Light four-wheel-drive cars wear out or rust the shaft that joins the steering column to the steering gear. Independent garages need a replacement: a steering intermediate shaft that changes length, with a universal joint at each end. One fitter puts it in from below with hand tools. It must then turn the gear evenly, keep road buzz from the driver's hands, take up small body movements and shorten in a crash. If the part that damps the buzz fails, the car must still steer. With its fastening loose but in place, neither end may slide off.

The column ends in a plain 1 inch double-D, 25.4 mm over the arcs and 20 mm over the flats, with no groove. The gear's input is a 3/4 inch serration with 30 positions, 18.5 mm over the teeth, one locating flat and a groove for a 10 mm cross bolt.

The maker is a mid-sized chassis-parts firm. It and its regular suppliers forge, cast, stamp, deep-draw, sinter, cold-head, machine, grind, weld, heat-treat, plate, paint, and mould rubber and plastics.

| Target | Value |
|---|---|
| Yearly volume | 20,000 |
| Factory cost | 45 euros at most |
| Mass | 2.8 kg at most |
| Joint centres, as fitted | 470 mm apart |
| Shortening from there | 60 mm or more |
| Lengthening from there | 15 mm or more, without parting |
| Force to change length | 30 to 150 N |
| Bend at each joint, turning right round | 30°, the two bends in planes at right angles |
| Torque from two hands | 100 N m, no lasting harm |
| Torque, once | 300 N m, no break |
| Soft turning before firm drive | 4° each way at most |
| Free play besides that | 0.5° in all at most |
| Swept width | 90 mm at the column's end, 70 mm elsewhere |
| Surroundings | -40 to 100 °C, water, grit; no regreasing |

---

**What the car asks of the shaft**

Ordinary steering takes about 2 to 8 N m, two hands on a jammed wheel 100 N m, and the single overload is 300 N m. The first range sets the softness, the second the bearings, and the third the steel behind the rubber. The slide needs at least 75 mm of travel, and it must not rattle or part.

**Turning evenly through two bends**

1. *The inner yokes stand a quarter turn apart.* One joint at 30° makes its output run between 0.87 and 1.15 times the input speed. With the bends in planes at right angles, a quarter turn between the inner yokes lets the second joint cancel the first. With the yokes in line, the errors would multiply to 1/0.866² = 1.33.

2. *One joint size serves both ends.* The cross has 10 mm journals in bought 10 × 16 × 9 needle cups. The needles' middles are 32 mm apart, so 100 N m gives 100/0.032 = 3.1 kN on each, or 3.6 kN at a 30° bend. The cups are estimated to rate 8 kN. The ears measure 45 mm outside and sweep about 52 mm, well inside the 70 mm allowed.

3. *The yokes are steel.* The mass limit allows it. Aluminium would grow about 0.014 mm more than a 16 mm steel cup over 80 °C, which is half of the 0.03 mm press that holds the cup.

**Changing length without rattle**

4. *A double-D shaft slides in a double-D tube on a thin nylon bearing.* A ball slide would have less play, but the cost aim rules out its hardened tracks and balls. Bare steel flats with 0.1 mm of clearance turn 0.9° in all, which is over the limit. The PA6 bearing has 0.02 mm on the flats, or 0.19°. Above about 15 N m the shaft winds up and the steel flats share the load.

5. *A leaf spring keeps the slide tight.* It presses the tube with about 280 N. With friction of 0.12 on both sides, that gives 2 × 280 × 0.12 = 67 N, so the length stays where the fitter sets it.

6. *One stake in the tube stops both ends of the travel.* It is 5 mm across and runs in a 105 mm groove, so the slide moves 100 mm and the joint centres range from 394 to 494 mm. At full length 122 mm of shaft remains in the tube, and groove and spring pocket are still inside.

7. *The nose avoids the weld.* Welding may draw the tube's bore in, so the shaft's first 22 mm has 0.5 mm of clearance on the flats. Pushed right in, the bearing is still 8 mm beyond the weld.

**Soft to the hands, firm in an emergency**

8. *A rubber bush sits inside the barrel of the column-side inner yoke, with a steel pin through it.* The alternative is a bolted rubber disc. In a 70 mm sweep its bolts would stand on a circle of about 50 mm and pull on the disc with 300/0.05 = 6 kN, and it would still need a separate steel stop. The bush is 3.6 mm thick, squeezed to 3, and should carry about 17 N m before the stop.

9. *The pin is 8 mm in 10 mm holes.* It touches after 1/22 rad = 2.6°. At 300 N m each end carries 300/0.044 = 6.8 kN, 7.5 mm out from the sleeve: 6,800 × 7.5/50.3 = 1,010 MPa in bending, or 1,170 MPa with a joint bent at 30°. A pin hardened to 45 HRC, at about 1,400 MPa, bears that; a soft one would not. If the rubber fails, the pin still turns the tube and keeps it in the barrel.

**Holding on to two different ends**

10. *Both end yokes are slit and closed by an M10 bolt at 45 N m.* At the gear the bolt's centre is 12.2 mm from the axis, so it cuts 2.1 mm into the bore and lies in the input's groove. The column has no groove, so there the bolt stands 23.5 mm out, clear of the bore, and holds that end lengthwise by squeeze, estimated at over 6 kN.

    With squeeze alone, a loose bolt could let the column slide out and cost the driver the steering. So an M8 catch bolt seats on a boss of the column yoke, its 5.5 mm dog point 3.5 mm deep in the column. The fitter tightens the pinch bolt, drills the column through the catch bolt's thread, 6 mm wide and 6 mm deep, and tightens the catch bolt at 20 N m. The slide pulls with 150 N at most; the point, of 23.8 mm², should shear at about 23.8 × 480 = 11,400 N. If the hole is forgotten, the head stands 3.5 mm off its boss.

**Keeping grit out for life**

11. *Nitrile seals close the cups, and a chloroprene boot closes the slide.* The boot grips the tube, and its lip wipes the shaft. Its folds take the small movements of service; following the whole stroke would need a much longer boot.

**Making 20,000 a year**

- **Column, gear and sleeve yokes:** investment cast C45, ears reamed in line. The column and sleeve yokes are normalised; the gear yoke, whose notches bear more, is quenched and tempered before machining, to yield at 430 MPa or more. A forged sleeve yoke would need its barrel cut from solid: π/4 × 33.8² × 53 mm is 0.37 kg of chips each. The wax dies need radii at the ears' roots and no undercuts.
- **Shaft yoke:** investment cast in weldable steel, since it is pressed and welded on the inner shaft. A collar keeps the outer weld away from the ears.
- **Tube:** drawn flat-sided S460 tube, skimmed outside, its bore sized by a broach. One section throughout, soft enough to stake, though with about 30% more force than S355.
- **Inner shaft:** bright 16MnCr5 bar, turned and milled, left unhardened for the weld.
- **Isolator sleeve:** S355 bar, milled, drilled and broached, with chip room under the blind socket.
- **Cross:** drop forged 16MnCr5, turned, carburised and ground.
- **Leaf spring:** stamped from hard strip.
- **Bush, boot, seals, slide bearing:** moulded; the bush and bearing directly onto their steel.
- **Bought:** needle cups, grooved pin, M10 × 30 bolts with locking patch, M8 × 16 catch bolt with dog point and locking patch.

**Order of assembly**

1. Press the shaft yoke on the inner shaft, preheat, weld, coat, and mould the bearing on.
2. Weld the isolator sleeve to the tube and coat them, all but the bush's seat. Only then mould the bush on, so that no weld heats it.
3. Press the bush into the barrel and drive the pin through, centred in its holes.
4. Tilt each cross into its inner yoke. Add seals, press the cups until their rims are 21 ± 0.025 mm from the centre, and stake them.
5. Hook on each clamp yoke and fit its seals and cups in the same way.
6. Slip the boot on the shaft, grease the flats and lay in the spring.
7. Join the halves in phase, stake the tube and draw the cuff over its mouth.
8. Start the bolts. Check play, sliding force and both lengths.

**Check against the brief**

| Target | Verdict |
|---|---|
| Volume | Met: every process suits 20,000 |
| Cost | Not costed; cast yokes, plain slide and bought cups serve it, but quotes for all parts and the welding must be added up against 45 euros before release |
| Mass | Met: about 2.5 kg |
| Fitted length | Met: 470 lies within 394 to 494 mm |
| Shortening | Met: 76 mm to the stop; 67 if the boot's folds give only 11 mm |
| Lengthening | Met: 24 mm, then the stake |
| Sliding force | To be tested; estimated 65 to 100 N |
| Bend | To be tested; first contact expected at about 39° |
| Even turning | Met when the two bends are equal |
| 100 N m | To be tested, with a margin of about a quarter when straight: in normalised C45 and in S355, the gear yoke's notches and the tube's mouth at full length would begin to yield at about 100 N m. Quenched and tempered, the yoke should begin at 100 × 430/340 = 126 N m, and the S460 tube at 100 × 460/355 = 130 N m. Staking them takes more force. At a 30° bend tube and ears carry up to 100/0.866 = 115 N m, which leaves about a tenth; both have to be worked out there, and thickened if they yield |
| 300 N m | To be tested; local yielding is expected and the cups may dent, so a tested shaft is scrap |
| Soft turning | Met: 2.6°; how well the rubber damps the buzz is to be tested |
| Free play | Met at nominal sizes: 0.19° in the slide and 0.14° in the needles, 0.33° of 0.5°. Another 0.018 mm on the flats would use up the rest, so tolerances, cold and wear have to be added in, and the bearing sized closer if they exceed it |
| Steering with failed rubber | Met: the pin drives |
| Loose fastening | Met at the gear by the bolt in the groove; met at the column by the catch bolt, about 11,400 N against the slide's 150 N, provided that the fitter drills its hole. Its hold with the pinch bolt loose has to be tested |
| Swept width | Met: 78 mm at the column's bolt head, 61 mm at the gear's |
| Mating ends | Met over the column's arcs and flats and the gear's teeth: 0.1 mm of clearance on both. The gear's tooth form, flat and groove position are assumed, and must be measured on a real input |
| Surroundings | To be tested |
| One fitter, hand tools | To be tried in the car: the slide shortens enough, as an end needs 32 mm at most to go on, and turning the steering wheel brings the catch bolt's hole to the underside, but if a straight drill has no room there, an angle drill must be prescribed |

One more point is open: each cross has 0.06 mm of end play, and tightening a clamp may draw the ears in by nearly 0.1 mm. The play can then vanish, at the price of about 0.1 N m of friction. The draw has to be measured, and the clamp yokes' cups set further out to suit.

design.py (build123d, millimetres) builds the pieces and their assembly, and ends with product, the parts list, where each made piece names the folder of its shop programs. Its other words: bodies: what moves as one, the first standing still; joins: how the copies of a body hold; joints: a tree, each at 0 in the pose drawn; holds_by: the pair that keeps a setting, or hand, or load; stops: copies that meet at the end of a range; order: each copy with the way it comes from, and how far; show: about six seconds of the product at work; stands: false if it is held, hung or bolted down; tube: a soft hose that may be pinched shut; bends: pressed aside as the other moves; part_of: the larger machine; in_place: wound, tied or threaded where it sits; yearly: how many are made in a year; spec: the ratings, loads, sizes and flows of such a product; tolerances: datums, sizes and fits that matter, by piece.

FILE: design.py
"""Telescoping intermediate steering shaft: two universal joints, a double-D slide and a rubber isolator."""
from math import asin, atan2, cos, degrees, radians, sin, tan

from build123d import *


# Places along the shaft, from the centre of the column's joint
CENTRES, PIN_AT, BARREL_END, BOOT_START = 414, 64, 90, 289
BARREL_FLOOR, SLEEVE_START, TUBE_START, STAKE_AT, TUBE_END = 37, 40, 74, 200, 314
SHAFT_START, BEARING_START, LEAF_AT = 112, 134, 190  # pushed right in, the bearing stays clear of the tube's weld
PUSH_IN, PULL_OUT = 20, 80  # the slide's travel each way; going in, it shuts the boot's folds
HEIGHT, COLUMN_SWING, COLUMN_NOD, GEAR_NOD, GEAR_SWING = 61.9, 9, 47, 2, -6

# Double-D sections: over the arcs, over the flats
TUBE_DD = (25.4, 20)
TUBE_BORE, SHAFT_DD = (19.15, 14.1), (19.05, 14)  # a 3/4 inch double-D
SLEEVE_BORE, SHAFT_SEAT = (25.6, 20.1), (19, 13.95)  # the shaft is pressed into its seat
COLUMN_BORE = (25.5, 20.1)  # takes the column's 1 inch double-D end
# The gear's input is a 3/4 inch 30-position serration, 18.5 over its teeth, with a flat that lets the yoke on one way only
TEETH, TOOTH_ROOT, TOOTH_TIP, KEY_FLAT = 30, 18.6, 17.3, 7.8

# Yokes: the cross's centre is the origin, the ears stand on Z, the hub on +Y and the bolt's lug on -X
YOKE_STEEL, WELDING_STEEL = "steel C45", "cast steel"  # yield 340, or 430 quenched and tempered; G20Mn5, yield 300
EAR_D, EAR_OUT, ARM_W, ARM_IN, ARM_OUT, EDGE_R, BLEND_R = 26, 22.5, 25, 15, 21.5, 1, 2
EAR_IN, BOSS_D, RELIEF_AT, TIP_IN = 13.5, 20, 4, 17  # a boss in each ear backs the needles; its tip slopes to let the cross in
CUP_SEAT, RECESS_D, RECESS_DEPTH, STAKES, STAKE_W, STAKE_REACH = 15.97, 19, 0.8, 4, 4, 0.8  # seat and stakes
COLUMN = dict(root=25, knee=24, spread=7, end=57, hub_d=35, lug=32, taper=4, corner=4, bolt=(-23.5, 47), mouth=27.5, catch=(0, 42))
GEAR = dict(root=31, knee=31, spread=4, end=57, hub_d=31, lug=20, taper=0, corner=3, bolt=(-12.2, 47.5), mouth=20.5)
# The gear's bolt cuts into its bore and lies in the input's groove; the column's stands clear of its bore, and only squeezes
BOLT_D, BOLT_PITCH, BOLT_L = 10, 1.5, 30  # M10
BOLT_CLEAR, BOLT_SEAT_D, SLIT = 11, 24, 3
# The catch bolt, M8, seats on a boss; its dog point stands 3.5 mm deep in a hole that the fitter drills in the column
CATCH_D, CATCH_L, CATCH_CLEAR, CATCH_RELIEF, CATCH_SEAT, CATCH_BOSS_D, DOG_D, DOG_L = 8, 16, 9, 4, 22.5, 16, 5.5, 4
SHAFT_ROOT, COLLAR_D, COLLAR_END, FLARE_R, BEAD_W, BEAD_H = 30, 24.5, 47, 3.5, 4.5, 0.5
CROWN_AT, CROWN_R, SHAFT_TIP = 26, 21.5, 28  # the shaft yoke's floor is crowned, and the shaft ends just under it
BARREL_D, BARREL_ROOT, TAPER_END, ROOT_W, WINDOW_R, STOP_HOLE = 45, 32, 19, 29, 10, 10
BARREL_BORE, BARREL_CORE, LEAD_IN = 35, 33.8, 1

# Cross, cups and seals, measured from the cross's centre
JOURNAL_D, JOURNAL_EDGE, SHOULDER_D, SHOULDER = 10, 0.5, 12.5, 10.1
BALL_D, CROSS_T, DISH_R, DISH_DEPTH = 19, 13.5, 12, 1
CUP_D, CUP_END = 16, 21
# The needles are graded to the journal, whose tip bears only on a thrust dimple in the cup's floor
CUP_BORE, CUP_MOUTH, CUP_FLOOR, DIMPLE_D, DIMPLE_H = 10.01, 12, 20, 3, 0.2
# Each cup is pressed to a gauged depth, within the band, and staked there; the squeezed seals centre the cross in its end play
END_PLAY, STAKE_BAND = 0.06, 0.025
THRUST_AT = CUP_FLOOR - DIMPLE_H
JOURNAL_END = THRUST_AT - END_PLAY / 2
SEAL_BORE, SEAL_D, SEAL_BODY, SEAL_H = 9.5, 14.5, 1.4, 2.4

# Isolator
SLEEVE_D, CHIP_ROOM, BUSH_D, BUSH_INSET = 29, 3, 36.2, 5
TONGUE_W, TONGUE_T, TONGUE_L, TONGUE_R = 13, 1.5, 16, 1
PIN_D, PIN_L, TWIST = 8, 45, 2.6  # the rubber alone carries about 17 N m; then the pin meets the sides of the stop holes

# Slide
STOP_D, STOP_H, GROOVE_W, GROOVE_DEPTH, GROOVE_R, NOSE_D, NOSE_L = 5, 1.2, 6.35, 1.7, 0.762, 13, 4
GROOVE_AT, GROOVE_L = STAKE_AT + (PUSH_IN - PULL_OUT) / 2, PUSH_IN + PULL_OUT + STOP_D
SHAFT_NOSE = (18.6, 13.6)  # relieved, to pass where the weld draws the tube's bore in
SHAFT_NECK, BEARING_L, BEARING_PLAY, BEARING_EDGE, GATE_RELIEF = (16.5, 12.5), 28, 0.02, 0.3, 0.6
LEAF_T, LEAF_W, LEAF_LEG, LEAF_R, LEAF_BEND, LEAF_FREE = 1.52, 12, 23.5, 10, 4.5, 4.5
POCKET_L, POCKET_DEPTH = 49, 2.4

# Boot, from the cuff's mouth
CUFF_D, CUFF_FLATS, PAD_AT, PAD_W, PAD_L, PAD_H = 30.5, 25, 14, 8, 14, 0.8
FOLDS, FOLD_START, FOLD_PITCH, FOLD_D, WAIST_D = 4, 37, 8, 37, 27
NECK_D, NECK_END, RIM_D, BOOT_L, SEAM_R = 28.5, 74, 26, 77.5, 0.3
BOOT_WALL, CUFF_GRIP, LIP_GRIP, LIP_AT, LIP_T = 1.6, 1.4, 1.2, 68, 2
RIDGE_AT, RIDGE_W, RIDGE_H, NOTCH_W = 6, 3.2, 0.7, 4.2  # two ridges in the cuff lie in notches across the tube's flats

BOTH_SIDES = [Plane.XY, Plane.XY.rotated((180, 0, 0))]
BELOW = (Align.CENTER, Align.CENTER, Align.MAX)


def across(y):
    return Plane((0, y, 0), x_dir=(1, 0, 0), z_dir=(0, 1, 0))


def double_d(size, grow=0, turn=0):
    with BuildSketch() as section:
        Circle((size[0] + grow) / 2)
        Rectangle(2 * size[0], size[1] + grow, rotation=turn, mode=Mode.INTERSECT)
    return section.sketch


def serration():
    tooth = [(TOOTH_TIP, -0.4), (TOOTH_ROOT, -0.08), (TOOTH_ROOT, 0.08), (TOOTH_TIP, 0.4)]
    with BuildSketch() as section:
        Polygon(*[Vector(d / 2, 0).rotate(Axis.Z, 360 * (k + f) / TEETH) for k in range(TEETH) for d, f in tooth], align=None)
        split(bisect_by=Plane.YZ.offset(KEY_FLAT), keep=Keep.BOTTOM)
    return section.sketch


def ears():
    r = EAR_D / 2
    with BuildPart() as pair:
        with BuildSketch(Plane.XZ):
            Polygon((0, EAR_IN), (BOSS_D / 2, EAR_IN), (r, ARM_IN), (r, EAR_OUT - 0.5), (r - 0.5, EAR_OUT), (0, EAR_OUT), align=None)
        revolve(axis=Axis.Z)
        with BuildSketch(Plane.YZ):
            Polygon((-RELIEF_AT, EAR_IN), (-r, TIP_IN), (-r, EAR_IN), align=None)
        extrude(amount=r, both=True, mode=Mode.SUBTRACT)
        mirror(about=Plane.XY)
    return pair.part


def fork(root, knee, heel, inner_r, outer_r, spread=0, collar=False):
    """Two arms with their ears; the back leans in from the knee to the heel, and the arms spread toward the lug by so many degrees.
    The shaft's fork has a collar and a crowned floor."""
    w = ARM_W / 2
    with BuildPart() as arms:
        with BuildSketch(Plane.YZ) as side:
            Polygon((0, -ARM_OUT), (knee, -ARM_OUT), (heel, -7), (heel, 7), (knee, ARM_OUT), (0, ARM_OUT), align=None)
            fillet([v for v in side.vertices() if v.X > 1], outer_r)
        extrude(amount=ARM_W, both=True)
        with BuildSketch(Plane.YZ):
            RectangleRounded(2 * root, 2 * ARM_IN, inner_r)
        if collar:
            revolve(axis=Axis((0, root + CROWN_R, 0), (0, 0, 1)), mode=Mode.SUBTRACT)
            with Locations(across(COLLAR_END)):
                Cylinder(COLLAR_D / 2, COLLAR_END - knee, align=BELOW)
            fillet(arms.edges(Select.NEW).filter_by_position(Axis.Y, knee + 1, heel + 1), FLARE_R)
        else:
            extrude(amount=ARM_W, both=True, mode=Mode.SUBTRACT)
        with BuildSketch():
            Polygon((-w, 0), (w, 0), (w, 2 * heel), (-w - 2 * heel * tan(radians(spread)), 2 * heel), align=None)
        extrude(amount=EAR_OUT, both=True, mode=Mode.INTERSECT)
        flanks = arms.faces().filter_by(GeomType.PLANE).sort_by(Axis.X)
        fillet((flanks[0].edges() + flanks[-1].edges()).filter_by_position(Axis.Y, 1, 2 * heel), EDGE_R)
        add(ears())
    return arms.part


def seat_cups(staked):
    """Bores both ears of the yoke in hand. Each stake is pushed over the cup's rim from a dent beside it."""
    with Locations(*[side.offset(EAR_OUT) for side in BOTH_SIDES]):
        CounterBoreHole(CUP_SEAT / 2, RECESS_D / 2, RECESS_DEPTH, EAR_OUT)
    if staked:
        height = EAR_OUT - RECESS_DEPTH - CUP_END
        with Locations(*[side.offset(EAR_OUT - RECESS_DEPTH) for side in BOTH_SIDES]):
            with PolarLocations(CUP_SEAT / 2, STAKES, 180 / STAKES):
                Box(2 * STAKE_REACH, STAKE_W, height, align=BELOW)
            with PolarLocations(CUP_SEAT / 2 + 1.3 * height, STAKES, 180 / STAKES):
                Box(height, STAKE_W, STAKE_REACH, align=BELOW, mode=Mode.SUBTRACT)


def clamp_casting(root, knee, spread, end, hub_d, lug, taper, corner, mouth, catch=None, **_):
    r, a = hub_d / 2, radians(taper)
    cheek = r / cos(a) - lug * tan(a)
    with BuildPart() as casting:
        with BuildSketch(across(root)):
            with BuildLine():
                sides = Polyline((-r * sin(a), r * cos(a)), (-lug, cheek), (-lug, -cheek), (-r * sin(a), -r * cos(a)))
                ThreePointArc(sides @ 0, (r, 0), sides @ 1)
            make_face()
        extrude(amount=end - root)
        fillet(casting.edges().filter_by(Axis.Z), corner)
        fillet(casting.edges().filter_by(Axis.Y).group_by(Axis.X)[0], 1.5)
        add(fork(root, knee, heel=knee + 10, inner_r=9, outer_r=18, spread=spread))
        fillet(casting.edges(Select.NEW), BLEND_R)
        if catch:  # the radius at the boss's root isn't drawn
            with Locations(catch):
                Cylinder(CATCH_BOSS_D / 2, CATCH_SEAT, align=BELOW)
        with Locations(across(end)):
            Cone(mouth / 2 - 5, mouth / 2, 5, align=BELOW, mode=Mode.SUBTRACT)
    return casting.part


def clamp_yoke(sizes, bore, staked):
    with BuildPart() as yoke:
        add(clamp_casting(**sizes))
        with BuildSketch(across(0)):
            add(bore)
        extrude(amount=sizes["end"], mode=Mode.SUBTRACT)
        Box(sizes["lug"] + 1, sizes["end"] + 1, SLIT, align=(Align.MAX, Align.MIN, Align.CENTER), mode=Mode.SUBTRACT)
        with Locations(sizes["bolt"]):
            Hole(BOLT_D / 2)
            Cylinder(BOLT_CLEAR / 2, BOLT_L, align=BELOW, mode=Mode.SUBTRACT)
            with Locations((0, 0, -BOLT_L / 2)):
                Cylinder(BOLT_SEAT_D / 2, BOLT_L, align=BELOW, mode=Mode.SUBTRACT)
        if "catch" in sizes:
            with Locations(sizes["catch"]):
                Cylinder(CATCH_D / 2, CATCH_SEAT, align=BELOW, mode=Mode.SUBTRACT)
                with Locations((0, 0, -CATCH_SEAT)):
                    Cylinder(CATCH_CLEAR / 2, 2 * CATCH_RELIEF, mode=Mode.SUBTRACT)
        seat_cups(staked)
    return yoke.part


def make_column_yoke(staked=True):
    return clamp_yoke(COLUMN, double_d(COLUMN_BORE), staked)


def make_gear_yoke(staked=True):
    return clamp_yoke(GEAR, serration(), staked)


def shaft_casting():
    back, r = SHAFT_ROOT + ARM_OUT - ARM_IN, COLLAR_D / 2
    with BuildPart() as casting:
        with BuildSketch():
            with BuildLine():
                core = Polyline((r, COLLAR_END - BEAD_W), (0, COLLAR_END - BEAD_W), (0, COLLAR_END), (r, COLLAR_END))
                SagittaArc(core @ 1, core @ 0, BEAD_H)
            make_face()
        revolve(axis=Axis.Y)
        add(fork(CROWN_AT, knee=back - 1, heel=back + 2, inner_r=8, outer_r=12, collar=True))
        with Locations(across(COLLAR_END)):
            Cone(SHAFT_SEAT[0] / 2 - 3.5, SHAFT_SEAT[0] / 2 + 0.5, 4, align=BELOW, mode=Mode.SUBTRACT)
    return casting.part


def make_shaft_yoke(staked=True):
    with BuildPart() as yoke:
        add(shaft_casting())
        with BuildSketch(across(0)):
            add(double_d(SHAFT_SEAT, turn=90))
        extrude(amount=COLLAR_END, mode=Mode.SUBTRACT)
        seat_cups(staked)
    return yoke.part


def sleeve_casting(end=BARREL_END):
    r = BARREL_D / 2
    with BuildPart() as casting:
        with BuildSketch():
            Polygon((0, 0), (ARM_OUT, 0), (r, TAPER_END), (r, end), (0, end), align=None)
        revolve(axis=Axis.Y)
        with BuildSketch() as flank:
            Polygon((ARM_W / 2, 0), (ROOT_W / 2, BARREL_ROOT - 1), (2 * r, BARREL_ROOT - 1), (2 * r, 0), align=None)
            fillet(flank.vertices().group_by(Axis.Y)[-1].sort_by(Axis.X)[0], WINDOW_R)
            mirror(about=Plane.YZ)
        extrude(amount=r, both=True, mode=Mode.SUBTRACT)
        with BuildSketch(Plane.YZ) as window:
            Polygon((0, 0), (BARREL_ROOT, 0), (BARREL_ROOT, EAR_IN), (BOSS_D / 2, EAR_IN), (0, ARM_IN), align=None)
            fillet(window.vertices().filter_by_position(Axis.Y, 1, ARM_IN - 1), WINDOW_R)
            mirror(about=Plane.XZ)
        extrude(amount=r + 1, both=True, mode=Mode.SUBTRACT)
        fillet(casting.edges().filter_by_position(Axis.Y, 1, BARREL_ROOT).filter_by(Plane.XZ, reverse=True), EDGE_R)
        add(ears())
    return casting.part


def make_sleeve_yoke(staked=True):
    with BuildPart() as yoke:
        add(sleeve_casting())
        with Locations(across(BARREL_END)):
            Hole(BARREL_CORE / 2, BARREL_END - BARREL_FLOOR)
            CounterSinkHole(BARREL_BORE / 2, BARREL_BORE / 2 + LEAD_IN, BARREL_END - SLEEVE_START, 60)
        chamfer(yoke.edges().group_by(Axis.Y)[-1].sort_by(SortBy.RADIUS)[-1], LEAD_IN / 2)
        fillet(yoke.edges().filter_by_position(Axis.Y, BARREL_FLOOR - 1, BARREL_FLOOR + 1), EDGE_R)
        with Locations((0, PIN_AT, 0)):
            Hole(STOP_HOLE / 2)
        seat_cups(staked)
    return yoke.part


def cross_body():
    with BuildPart() as body:
        Sphere(BALL_D / 2, rotation=(90, 0, 45))
        Box(2 * BALL_D, CROSS_T, 2 * BALL_D, mode=Mode.INTERSECT)
        with Locations(*[(0, side * (CROSS_T / 2 - DISH_DEPTH + DISH_R)) for side in (1, -1)]):
            Sphere(DISH_R, mode=Mode.SUBTRACT)
    return body.part


def make_cross():
    r = JOURNAL_D / 2
    with BuildPart() as arm:
        with BuildSketch(Plane.XZ) as half:
            Polygon((0, 0), (SHOULDER_D / 2, 0), (SHOULDER_D / 2, SHOULDER), (r, SHOULDER), (r, JOURNAL_END - JOURNAL_EDGE),
                    (r - JOURNAL_EDGE, JOURNAL_END), (0, JOURNAL_END), align=None)
            fillet(half.vertices().sort_by_distance((r, SHOULDER))[0], JOURNAL_EDGE)
            mirror(about=Plane.XZ)
        revolve(axis=Axis.Z)
    with BuildPart() as cross:
        add(cross_body())
        for turn in (0, 90):
            add(arm.part, rotation=(0, turn, 0))
    return cross.part


def make_needle_cup():
    """Drawn-cup needle bearing with a closed end."""
    r = CUP_D / 2
    with BuildPart() as cup:
        with BuildSketch(Plane.XZ):
            with BuildLine():
                wall = Polyline((0, CUP_END), (0, THRUST_AT), (DIMPLE_D / 2, THRUST_AT), (DIMPLE_D / 2 + DIMPLE_H, CUP_FLOOR),
                                (CUP_BORE / 2, CUP_FLOOR), (CUP_BORE / 2, CUP_MOUTH),
                                (r - 0.5, CUP_MOUTH), (r, CUP_MOUTH + 0.8), (r, CUP_END - 0.3), (r - 0.3, CUP_END),
                                (r - 1.4, CUP_END), (r - 2, CUP_END - 0.6))
                TangentArc(wall @ 0, wall @ 1, tangent=(1, 0))
            make_face()
        revolve(axis=Axis.Z)
    return cup.part


def make_journal_seal():
    """Drawn as moulded: the cup's mouth presses the lip down."""
    a, b = SEAL_BORE / 2, SEAL_D / 2
    with BuildPart() as seal:
        with BuildSketch(Plane.XZ):
            Polygon((a, 0), (SHOULDER_D / 2, 0), (b, SEAL_BODY), (b - 0.2, SEAL_H), (b - 1, SEAL_H),
                    (b - 1.5, SEAL_BODY), (a, SEAL_BODY), align=None)
        revolve(axis=Axis.Z)
    return seal.part


def make_tube(staked=True):
    with BuildPart() as tube:
        with BuildSketch(across(0)):
            add(double_d(TUBE_DD))
            add(double_d(TUBE_BORE), mode=Mode.SUBTRACT)
        extrude(amount=TUBE_END - TUBE_START)
        with Locations(*[(0, BOOT_START + RIDGE_AT - TUBE_START, side * TUBE_DD[1] / 2) for side in (1, -1)]):
            Box(TUBE_DD[0], NOTCH_W, 2 * RIDGE_H, mode=Mode.SUBTRACT)
        if staked:  # the slide's stop is a dimple in the lower flat; its flanks slope, and are drawn square
            with Locations((0, STAKE_AT - TUBE_START, STOP_H - TUBE_DD[1] / 2)):
                Cylinder(STOP_D / 2, STOP_H, align=BELOW, mode=Mode.SUBTRACT)
            with Locations((0, STAKE_AT - TUBE_START, STOP_H - TUBE_BORE[1] / 2)):
                Cylinder(STOP_D / 2, STOP_H, align=BELOW)
    return tube.part


def make_inner_shaft():
    """The neck, the pocket and the stop's groove stay inside the tube over the whole stroke."""
    length, r = CENTRES - SHAFT_TIP - SHAFT_START, SHAFT_DD[0] / 2
    nose, neck = SHAFT_NOSE[0] / 2, BEARING_START - SHAFT_START
    with BuildPart() as shaft:
        with BuildSketch():
            Polygon((0, 0), (NOSE_D / 2, 0), (nose, NOSE_L), (nose, neck + BEARING_L), (r, neck + BEARING_L + LEAD_IN),
                    (r, length), (0, length), align=None)
        revolve(axis=Axis.Y)
        Box(4 * r, 3 * length, SHAFT_DD[1], mode=Mode.INTERSECT)
        with Locations(*[side.offset(SHAFT_DD[1] / 2) for side in BOTH_SIDES]):
            Box(4 * r, 2 * neck, SHAFT_DD[1] - SHAFT_NOSE[1], mode=Mode.SUBTRACT)
        with BuildSketch(across(neck)):
            Circle(2 * r)
            add(double_d(SHAFT_NECK), mode=Mode.SUBTRACT)
        extrude(amount=BEARING_L, mode=Mode.SUBTRACT)
        with BuildPart(mode=Mode.SUBTRACT) as groove:
            with BuildSketch(Plane.XY.offset(-SHAFT_DD[1] / 2)):
                with Locations((0, GROOVE_AT - SHAFT_START)):
                    SlotOverall(GROOVE_L, GROOVE_W, rotation=90)
            extrude(amount=GROOVE_DEPTH)
            fillet(groove.edges().group_by(Axis.Z)[-1], GROOVE_R)
        with Locations((0, LEAF_AT - SHAFT_START, SHAFT_DD[1] / 2)):
            Box(4 * r, POCKET_L, 2 * POCKET_DEPTH, mode=Mode.SUBTRACT)
    return shaft.part


def make_slide_bearing():
    """Nylon, moulded in the shaft's neck and sized warm in its own tube. It carries the steering's torque with little lash;
    from about 15 N m the shaft winds up and the steel flats bear too. The gap lets the stop and the air pass.
    The wall is thin and only its flats touch the tube: the arcs leave it room to swell"""
    with BuildPart() as bearing:
        with BuildSketch(across(0)):
            add(double_d((SHAFT_NOSE[0], TUBE_BORE[1] - BEARING_PLAY)))
            Rectangle(TUBE_BORE[0] - 2 * GATE_RELIEF, TUBE_BORE[0], mode=Mode.INTERSECT)  # keeps seam and gate off the tube
            add(double_d(SHAFT_NECK), mode=Mode.SUBTRACT)
        extrude(amount=BEARING_L)
        chamfer([e for end in bearing.faces().filter_by(Plane.XZ) for e in end.outer_wire().edges()], BEARING_EDGE)
        Box(GROOVE_W, 2 * BEARING_L, TUBE_BORE[1], align=BELOW, mode=Mode.SUBTRACT)
    return bearing.part


def make_leaf_spring():
    """Drawn as fitted, its feet on z = 0. It is bent LEAF_FREE degrees further, and presses with about 280 N."""
    a = radians(LEAF_BEND / 2)
    leg = LEAF_LEG + LEAF_R * tan(a)
    with BuildPart() as leaf:
        with BuildSketch(Plane.YZ):
            with BuildLine():
                FilletPolyline((-leg * cos(a), 0), (0, -leg * sin(a)), (leg * cos(a), 0), radius=LEAF_R)
                offset(amount=LEAF_T, side=Side.RIGHT)
            make_face()
        extrude(amount=LEAF_W / 2, both=True)
    return leaf.part


def make_isolator_sleeve():
    """Solid where the pin crosses it, which also shuts the slide; the tube stands in a socket beyond."""
    length, socket = BARREL_END - SLEEVE_START, BARREL_END + TONGUE_L - TUBE_START
    with BuildPart() as sleeve:
        with BuildSketch(across(0)):
            Circle(SLEEVE_D / 2)
        extrude(amount=length)
        with BuildSketch(across(length)):  # two tongues lengthen the weld
            RectangleRounded(TONGUE_W, TUBE_DD[1] + 2 * TONGUE_T, TONGUE_R)
        extrude(amount=TONGUE_L)
        with Locations(across(length + TONGUE_L)):
            Hole(TUBE_DD[1] / 2, socket + CHIP_ROOM)
        with BuildSketch(across(length + TONGUE_L)):
            add(double_d(SLEEVE_BORE))
        extrude(amount=-socket, mode=Mode.SUBTRACT)
        with Locations((0, PIN_AT - SLEEVE_START, 0)):
            Hole(PIN_D / 2)
    return sleeve.part

def make_isolator_bush():
    """Drawn as moulded: the barrel squeezes it by a sixth, and it spreads to the sleeve's ends."""
    with BuildPart() as bush:
        with BuildSketch(across(BUSH_INSET)):
            Circle(BUSH_D / 2)
            Circle(SLEEVE_D / 2, mode=Mode.SUBTRACT)
        extrude(amount=BARREL_END - SLEEVE_START - 2 * BUSH_INSET)
        chamfer(bush.edges().filter_by(GeomType.CIRCLE).group_by(SortBy.RADIUS)[-1], LEAD_IN)
        with Locations((0, PIN_AT - SLEEVE_START, 0)):
            Hole(STOP_HOLE / 2)
    return bush.part

def make_boot():
    """Drawn as moulded: the cuff is stretched over the tube, and the lip in the neck wipes the shaft."""
    cuff, bore = TUBE_END - BOOT_START, WAIST_D / 2 - BOOT_WALL
    waist, crest = (WAIST_D - BOOT_WALL) / 2, (FOLD_D - BOOT_WALL) / 2
    fold = [(waist, -2.2), (crest, -1.7), (crest, 1.7), (waist, 2.2)]
    folds = [(r, FOLD_START + k * FOLD_PITCH + y) for k in range(FOLDS) for r, y in fold]
    neck = folds[-1][1] + 2
    with BuildPart() as boot:
        with BuildSketch():
            Polygon((0, 0), (CUFF_D / 2, 0), (CUFF_D / 2, cuff - 1), (WAIST_D / 2, cuff + 2), (0, cuff + 2), align=None)
            Polygon((bore, neck), (WAIST_D / 2, neck), (NECK_D / 2, neck + 1), (NECK_D / 2, NECK_END - 1),
                    (RIM_D / 2, NECK_END), (RIM_D / 2, BOOT_L), (bore, BOOT_L), (bore, LIP_AT + LIP_T),
                    (0, LIP_AT + LIP_T), (0, LIP_AT), (bore, LIP_AT), align=None)
            with BuildLine():
                FilletPolyline((waist, cuff + 2), *folds, (waist, neck), radius=1.7)
                offset(amount=BOOT_WALL / 2)
            make_face()
        revolve(axis=Axis.Y)
        for d, start, end in ((CUFF_D, 0, cuff - 1), (NECK_D, neck + 1, NECK_END - 1)):  # the mould's seam
            with BuildSketch(across(start)):
                with GridLocations(d, 0, 2, 1):
                    Circle(SEAM_R)
            extrude(amount=end - start)
        with BuildSketch(*[side.offset(CUFF_FLATS / 2) for side in BOTH_SIDES]):
            Rectangle(CUFF_D, 2 * cuff)
        extrude(amount=CUFF_D, mode=Mode.SUBTRACT)
        with BuildSketch(Plane.XY.offset(CUFF_FLATS / 2)):
            with Locations((0, PAD_AT)):
                RectangleRounded(PAD_W, PAD_L, 1)
        extrude(amount=PAD_H, taper=20)
        with BuildSketch(across(0)):
            add(double_d(TUBE_DD, -CUFF_GRIP))
        extrude(amount=cuff + 2, mode=Mode.SUBTRACT)
        chamfer(boot.faces().sort_by(Axis.Y)[0].inner_wires()[0].edges(), LEAD_IN)
        with Locations(*[(0, RIDGE_AT, side * (TUBE_DD[1] - CUFF_GRIP) / 2) for side in (1, -1)]):
            Box(TUBE_BORE[0], RIDGE_W, 2 * RIDGE_H)
        with BuildSketch(across(LIP_AT)):
            add(double_d(SHAFT_DD, -LIP_GRIP))
        extrude(amount=LIP_T, mode=Mode.SUBTRACT)
    return boot.part


def make_stop_pin():
    """Three raised ridges on its middle third bite into the sleeve's core, where no torque bears; they aren't drawn"""
    with BuildPart() as pin:
        Cylinder(PIN_D / 2, PIN_L)
        chamfer(pin.edges().filter_by(GeomType.CIRCLE), 0.5)
    return pin.part


def make_pinch_bolt():
    with BuildPart() as bolt:
        Cylinder(BOLT_D / 2, BOLT_L, align=BELOW)
        chamfer(bolt.edges().sort_by(Axis.Z)[0], 0.6)
        with BuildSketch():
            RegularPolygon(8, 6, major_radius=False)
        extrude(amount=6.4)
    return bolt.part


def make_catch_bolt():
    with BuildPart() as bolt:
        Cylinder(CATCH_D / 2, CATCH_L - DOG_L, align=BELOW)
        Cylinder(DOG_D / 2, CATCH_L, align=BELOW)
        chamfer(bolt.edges().sort_by(Axis.Z)[0], 0.6)
        with BuildSketch():
            RegularPolygon(6.5, 6, major_radius=False)
        extrude(amount=5.3)
    return bolt.part


def along(y):
    return Pos(0, y, HEIGHT)


sleeve_place = along(0)
column_cross = sleeve_place * Rot(0, 0, 180 + COLUMN_SWING) * Rot(0, -90, 0)
column_place = column_cross * Rot(0, 0, COLUMN_NOD)
shaft_place = along(CENTRES) * Rot(0, 0, 180) * Rot(0, 90, 0)
gear_cross = along(CENTRES) * Rot(GEAR_NOD, 0, 0)
gear_place = gear_cross * Rot(0, 0, GEAR_SWING)
ear_places = [yoke * side.location for yoke in (sleeve_place, column_place, shaft_place, gear_place) for side in BOTH_SIDES]
bolt_places = [yoke * Pos(*sizes["bolt"], -BOLT_L / 2) * Rot(180, 0, 0) for yoke, sizes in ((column_place, COLUMN), (gear_place, GEAR))]
catch_place = column_place * Pos(*COLUMN["catch"], -CATCH_SEAT) * Rot(180, 0, 0)

if __name__ == "__main__":
    cross, cup, seal, bolt = make_cross(), make_needle_cup(), make_journal_seal(), make_pinch_bolt()
    assembly = Compound(children=[
        along(TUBE_START) * make_tube(),  # Tube-1
        along(SLEEVE_START) * make_isolator_sleeve(),  # Isolator sleeve-1
        along(SLEEVE_START) * make_isolator_bush(),  # Isolator bush-1
        along(PIN_AT) * make_stop_pin(),  # Stop pin-1
        along(BOOT_START) * make_boot(),  # Boot-1
        along(SHAFT_START) * make_inner_shaft(),  # Inner shaft-1
        along(BEARING_START) * make_slide_bearing(),  # Slide bearing-1
        along(LEAF_AT) * Pos(0, 0, SHAFT_DD[1] / 2 - POCKET_DEPTH) * Rot(180, 0, 0) * make_leaf_spring(),  # Leaf spring-1
        sleeve_place * make_sleeve_yoke(),  # Sleeve yoke-1
        column_place * make_column_yoke(),  # Column yoke-1
        shaft_place * make_shaft_yoke(),  # Shaft yoke-1
        gear_place * make_gear_yoke(),  # Gear yoke-1
        *[place * cross for place in (column_cross, gear_cross)],  # Cross
        *[place * cup for place in ear_places],  # Needle cup
        *[place * Pos(0, 0, SHOULDER) * seal for place in ear_places],  # Journal seal
        *[place * bolt for place in bolt_places],  # Pinch bolt, thread lock
        catch_place * make_catch_bolt(),  # Catch bolt, thread lock-1
    ])


def point(place, x=0, y=0, z=0):
    return (place * Pos(x, y, z)).position


def way(place, x=0, y=0, z=0):
    return point(place, x, y, z) - place.position


def copies(piece, *numbers):
    return [f"{piece}-{n}" for n in numbers]


def hook_in(copy, yoke, there, sign):
    """Backwards: one journal slides deep into its ear, and the other swings out past the opposite ear.
    sign is 1 if the cross is brought to the yoke, and -1 if the yoke is brought to the cross."""
    shift, swing, start = 6.5, 30.5, 0.1
    swung = yoke * Rot(swing * (sign < 0), 0, 0)
    return {"put": [copy], "aside": {other: way(yoke, z=-sign * shift) for other in there},
            "at": point(yoke, 0, -5.7, 17.3 - shift * (sign > 0)), "lead": -sign * start * 360 / swing,
            "path": [way(yoke, x=start), way(swung, 0, -6 * sign, -9.7 * sign), way(swung, y=-45 * sign)]}


def cups_in(*numbers):
    return [{"put": [f"{piece}-{n}"], "from": way(ear_places[n - 1], z=1), "travel": 15}
            for n in numbers for piece in ("Journal seal", "Needle cup")]


def build_joint(cross, first_cup, there, inner_place, outer, straight_place, bend):
    """The cross goes into the inner yoke; the clamp yoke is hooked on straight, and then bent."""
    a, b, c, e = range(first_cup, first_cup + 4)
    held = [*there, cross, *copies("Needle cup", a, b), *copies("Journal seal", a, b)]
    straighten = {"at": point(straight_place), "axis": way(straight_place, z=1), "angle": -bend}
    return [hook_in(cross, inner_place, there, 1), *cups_in(a, b),
            {**hook_in(outer, straight_place, held, -1), "turn": straighten}, *cups_in(c, e)]


def steered(turn, bend=radians(30)):
    """The four hinges, seen from the tube, when it has turned so far between a column and a gear that keep their lines.
    The inner yokes stand a quarter turn apart, so the gear turns evenly when the two bends lie in planes at right angles."""
    x, y, z = sin(bend) * cos(radians(turn)), cos(bend), sin(bend) * sin(radians(turn))
    return {"column swing": degrees(atan2(x, y)) - COLUMN_SWING, "column nod": -degrees(asin(z)) - COLUMN_NOD,
            "gear nod": degrees(atan2(x, y)) - GEAR_NOD, "gear swing": degrees(asin(z)) - GEAR_SWING}


def made(folder, material, finish, **more):
    return {"folder": folder, "material": material, "finish": finish, **more}


def hinge(name, on, moves, at, axis, ends, **more):
    return {"name": name, "type": "hinge", "on": on, "moves": moves, "at": point(at), "axis": axis, "range": ends, **more}


YOKES = ["Sleeve yoke-1", "Column yoke-1", "Shaft yoke-1", "Gear yoke-1"]
ON_TUBE = ["Tube-1", "Isolator sleeve-1", "Isolator bush-1", "Stop pin-1"]
ON_SHAFT = ["Inner shaft-1", "Slide bearing-1"]
BOLT, CATCH, UP, DOWN = "Pinch bolt, thread lock", "Catch bolt, thread lock", [0, 1, 0], [0, -1, 0]
STAKE_FACES = [{"at": point(Rot(0, 0, 180 / STAKES), x=(CUP_SEAT - STAKE_REACH) / 2, z=z), "place": STAKE_BAND}
               for z in (CUP_END, -CUP_END)]

product = {
    "name": "Steering intermediate shaft",
    "yearly": 20000,
    "part_of": "car steering",
    "stands": False,  # it hangs between column and gear by its two clamp yokes
    "pieces": {  # lithium grease fills the cups and coats the slide, and isn't listed
        "Column yoke": made("column_yoke", YOKE_STEEL, "black paint", set=True),
        "Gear yoke": made("gear_yoke", YOKE_STEEL, "black paint", set=True),  # quenched and tempered
        "Sleeve yoke": made("sleeve_yoke", YOKE_STEEL, "black paint", set=True),
        "Shaft yoke": made("shaft_yoke", WELDING_STEEL, "black paint", set=True),
        "Tube": made("tube", "structural steel S460", "black paint", set=True),
        "Inner shaft": made("inner_shaft", "case-hardening steel 16MnCr5", "black zinc flake"),  # bright bar, unhardened for the weld
        "Slide bearing": made("slide_bearing", "PA6", "black plastic"),
        "Leaf spring": made("leaf_spring", "spring steel", "blackened steel"),
        "Isolator sleeve": made("isolator_sleeve", "structural steel S355", "black paint"),
        "Isolator bush": made("isolator_bush", "rubber EPDM", "black rubber"),
        "Boot": made("boot", "rubber CR", "black rubber"),
        "Cross": made("cross", "case-hardening steel 16MnCr5", "dark grey steel"),
        "Journal seal": made("journal_seal", "rubber NBR", "black rubber"),
        # Only the needles are 100Cr6; the cup is case-hardened strip
        "Needle cup": {"bought": "drawn-cup needle bearing, closed end, 10 x 16 x 9", "material": "bearing steel 100Cr6",
                       "finish": "steel", "grams": 8},
        "Stop pin": {"bought": "centre-grooved pin ISO 8742 8 x 45, hardened to 45 HRC", "material": "alloy steel 42CrMo4",
                     "finish": "black zinc flake", "grams": 18},
        BOLT: {"bought": "ISO4017 M10x30", "finish": "black zinc flake"},  # class 10.9, with a DIN 267-28 locking patch; 45 N m
        CATCH: {"bought": "ISO4017 M8x16", "finish": "black zinc flake"},  # class 8.8, with a dog point and the same patch; 20 N m
    },
    "bodies": {  # in the car no body stands still: the tube turns with the steering
        "tube": [*ON_TUBE, "Boot-1"],  # the boot's folds give a few millimetres before its lip slides
        "sleeve yoke": ["Sleeve yoke-1", *copies("Needle cup", 1, 2)],
        "column cross": ["Cross-1", *copies("Journal seal", 1, 2, 3, 4)],
        "column yoke": ["Column yoke-1", f"{BOLT}-1", f"{CATCH}-1", *copies("Needle cup", 3, 4)],
        "shaft": [*ON_SHAFT, "Leaf spring-1", "Shaft yoke-1", *copies("Needle cup", 5, 6)],
        "gear cross": ["Cross-2", *copies("Journal seal", 5, 6, 7, 8)],
        "gear yoke": ["Gear yoke-1", f"{BOLT}-2", *copies("Needle cup", 7, 8)],
    },
    "joins": [  # weld beads aren't drawn
        ["Isolator sleeve-1", "Tube-1", "weld"],  # a MIG fillet all round the sleeve's end and its tongues
        ["Shaft yoke-1", "Inner shaft-1", "press"],
        ["Shaft yoke-1", "Inner shaft-1", "weld"],  # MIG, round the collar's bevelled mouth, and round the shaft's end inside the fork
        ["Slide bearing-1", "Inner shaft-1", "overmould"],
        ["Isolator bush-1", "Isolator sleeve-1", "overmould"],
        ["Isolator bush-1", "Sleeve yoke-1", "press"],
        ["Stop pin-1", "Isolator sleeve-1", "press"],
        *[["Boot-1", "Tube-1", how] for how in ("press", "snap")],
        *[[YOKES[k // 2], f"Needle cup-{k + 1}", how] for k in range(8) for how in ("press", "stake")],
        *[[f"Journal seal-{k + 1}", f"Cross-{k // 4 + 1}", "press"] for k in range(8)],
    ],
    "joints": [  # each range is what that hinge allows alone; both joints turn right round up to a bend of 39 degrees
        hinge("twist", "tube", "sleeve yoke", along(PIN_AT), UP, [-TWIST, TWIST], flexes="Isolator bush-1"),
        hinge("column swing", "sleeve yoke", "column cross", sleeve_place, [0, 0, 1], [-83, 65], holds_by="load",
              after={"column nod": -COLUMN_NOD}),
        hinge("column nod", "column cross", "column yoke", column_cross, way(column_cross, z=1), [-123, 29], holds_by="load"),
        {"name": "slide", "type": "slide", "on": "tube", "moves": "shaft", "at": point(along(TUBE_END)), "axis": UP,
         "range": [-PUSH_IN, PULL_OUT], "holds_by": ["Leaf spring-1", "Tube-1"]},
        hinge("gear nod", "shaft", "gear cross", shaft_place, [1, 0, 0], [-105, 101], holds_by="load"),
        hinge("gear swing", "gear cross", "gear yoke", gear_cross, way(gear_cross, z=1), [-106, 116], holds_by="load"),
    ],
    "tolerances": {yoke.removesuffix("-1"): {"features": STAKE_FACES} for yoke in YOKES},
    "bends": [["Boot-1", "Shaft yoke-1"]],
    "stops": [*[{"joint": "slide", "at": end, "between": ["Inner shaft-1", "Tube-1"]} for end in (-PUSH_IN, PULL_OUT)],
              *[{"joint": "twist", "at": end, "between": ["Sleeve yoke-1", "Stop pin-1"]} for end in (-TWIST, TWIST)]],
    "order": [
        {"put": ["Tube-1"]},
        {"put": ["Isolator sleeve-1"], "from": DOWN, "travel": 35},
        {"put": ["Isolator bush-1"], "in_place": "poured"},  # transfer moulded onto the sleeve, after the weld
        {"put": ["Sleeve yoke-1"], "from": DOWN, "travel": 55},
        {"put": ["Stop pin-1"], "from": [0, 0, 1], "travel": 50},
        *build_joint("Cross-1", 1, [*ON_TUBE, "Sleeve yoke-1"], sleeve_place, "Column yoke-1", column_cross, COLUMN_NOD),
        {"group": "gear half", "steps": [
            {"put": ["Inner shaft-1"]},
            {"put": ["Shaft yoke-1"], "from": UP, "travel": 25},
            {"put": ["Slide bearing-1"], "from": [0, 0, 1], "travel": 20},  # moulded in place, after the weld and the coats
            *build_joint("Cross-2", 5, [*ON_SHAFT, "Shaft yoke-1"], shaft_place, "Gear yoke-1", gear_cross, GEAR_SWING),
            {"put": ["Boot-1"], "from": DOWN, "travel": 265},
            {"put": ["Leaf spring-1"], "from": [0, 0, 1], "travel": 5}]},
        {"put": ["@gear half"], "from": UP, "travel": 215},  # then the cuff is drawn on, and the tube staked and touched up
        # The bolts are only started: the fitter takes the gear's out to pass its input, and then tightens both;
        # last he takes the catch bolt out, drills the column through its thread, and tightens it too
        *[{"put": [f"{BOLT}-{k + 1}"], "from": way(place, z=1), "travel": 35} for k, place in enumerate(bolt_places)],
        {"put": [f"{CATCH}-1"], "from": way(catch_place, z=1), "travel": 20},
    ],
    "show": [{"move": {"slide": 60, **steered(0)}, "seconds": 1.4},
             *[{"move": {"twist": TWIST, **steered(turn)}, "seconds": 0.2, "steady": True} for turn in range(20, 361, 20)],
             {"move": dict.fromkeys(["slide", "twist", *steered(0)], 0), "seconds": 1.2}],
    "spec": {"grams": 2500, "use": "vehicle, outdoor", "celsius": [-40, 100],
             "loads": [{"joint": "twist", "newton_metres": 300}]},  # the static test, without breaking; two hands give about 100
}
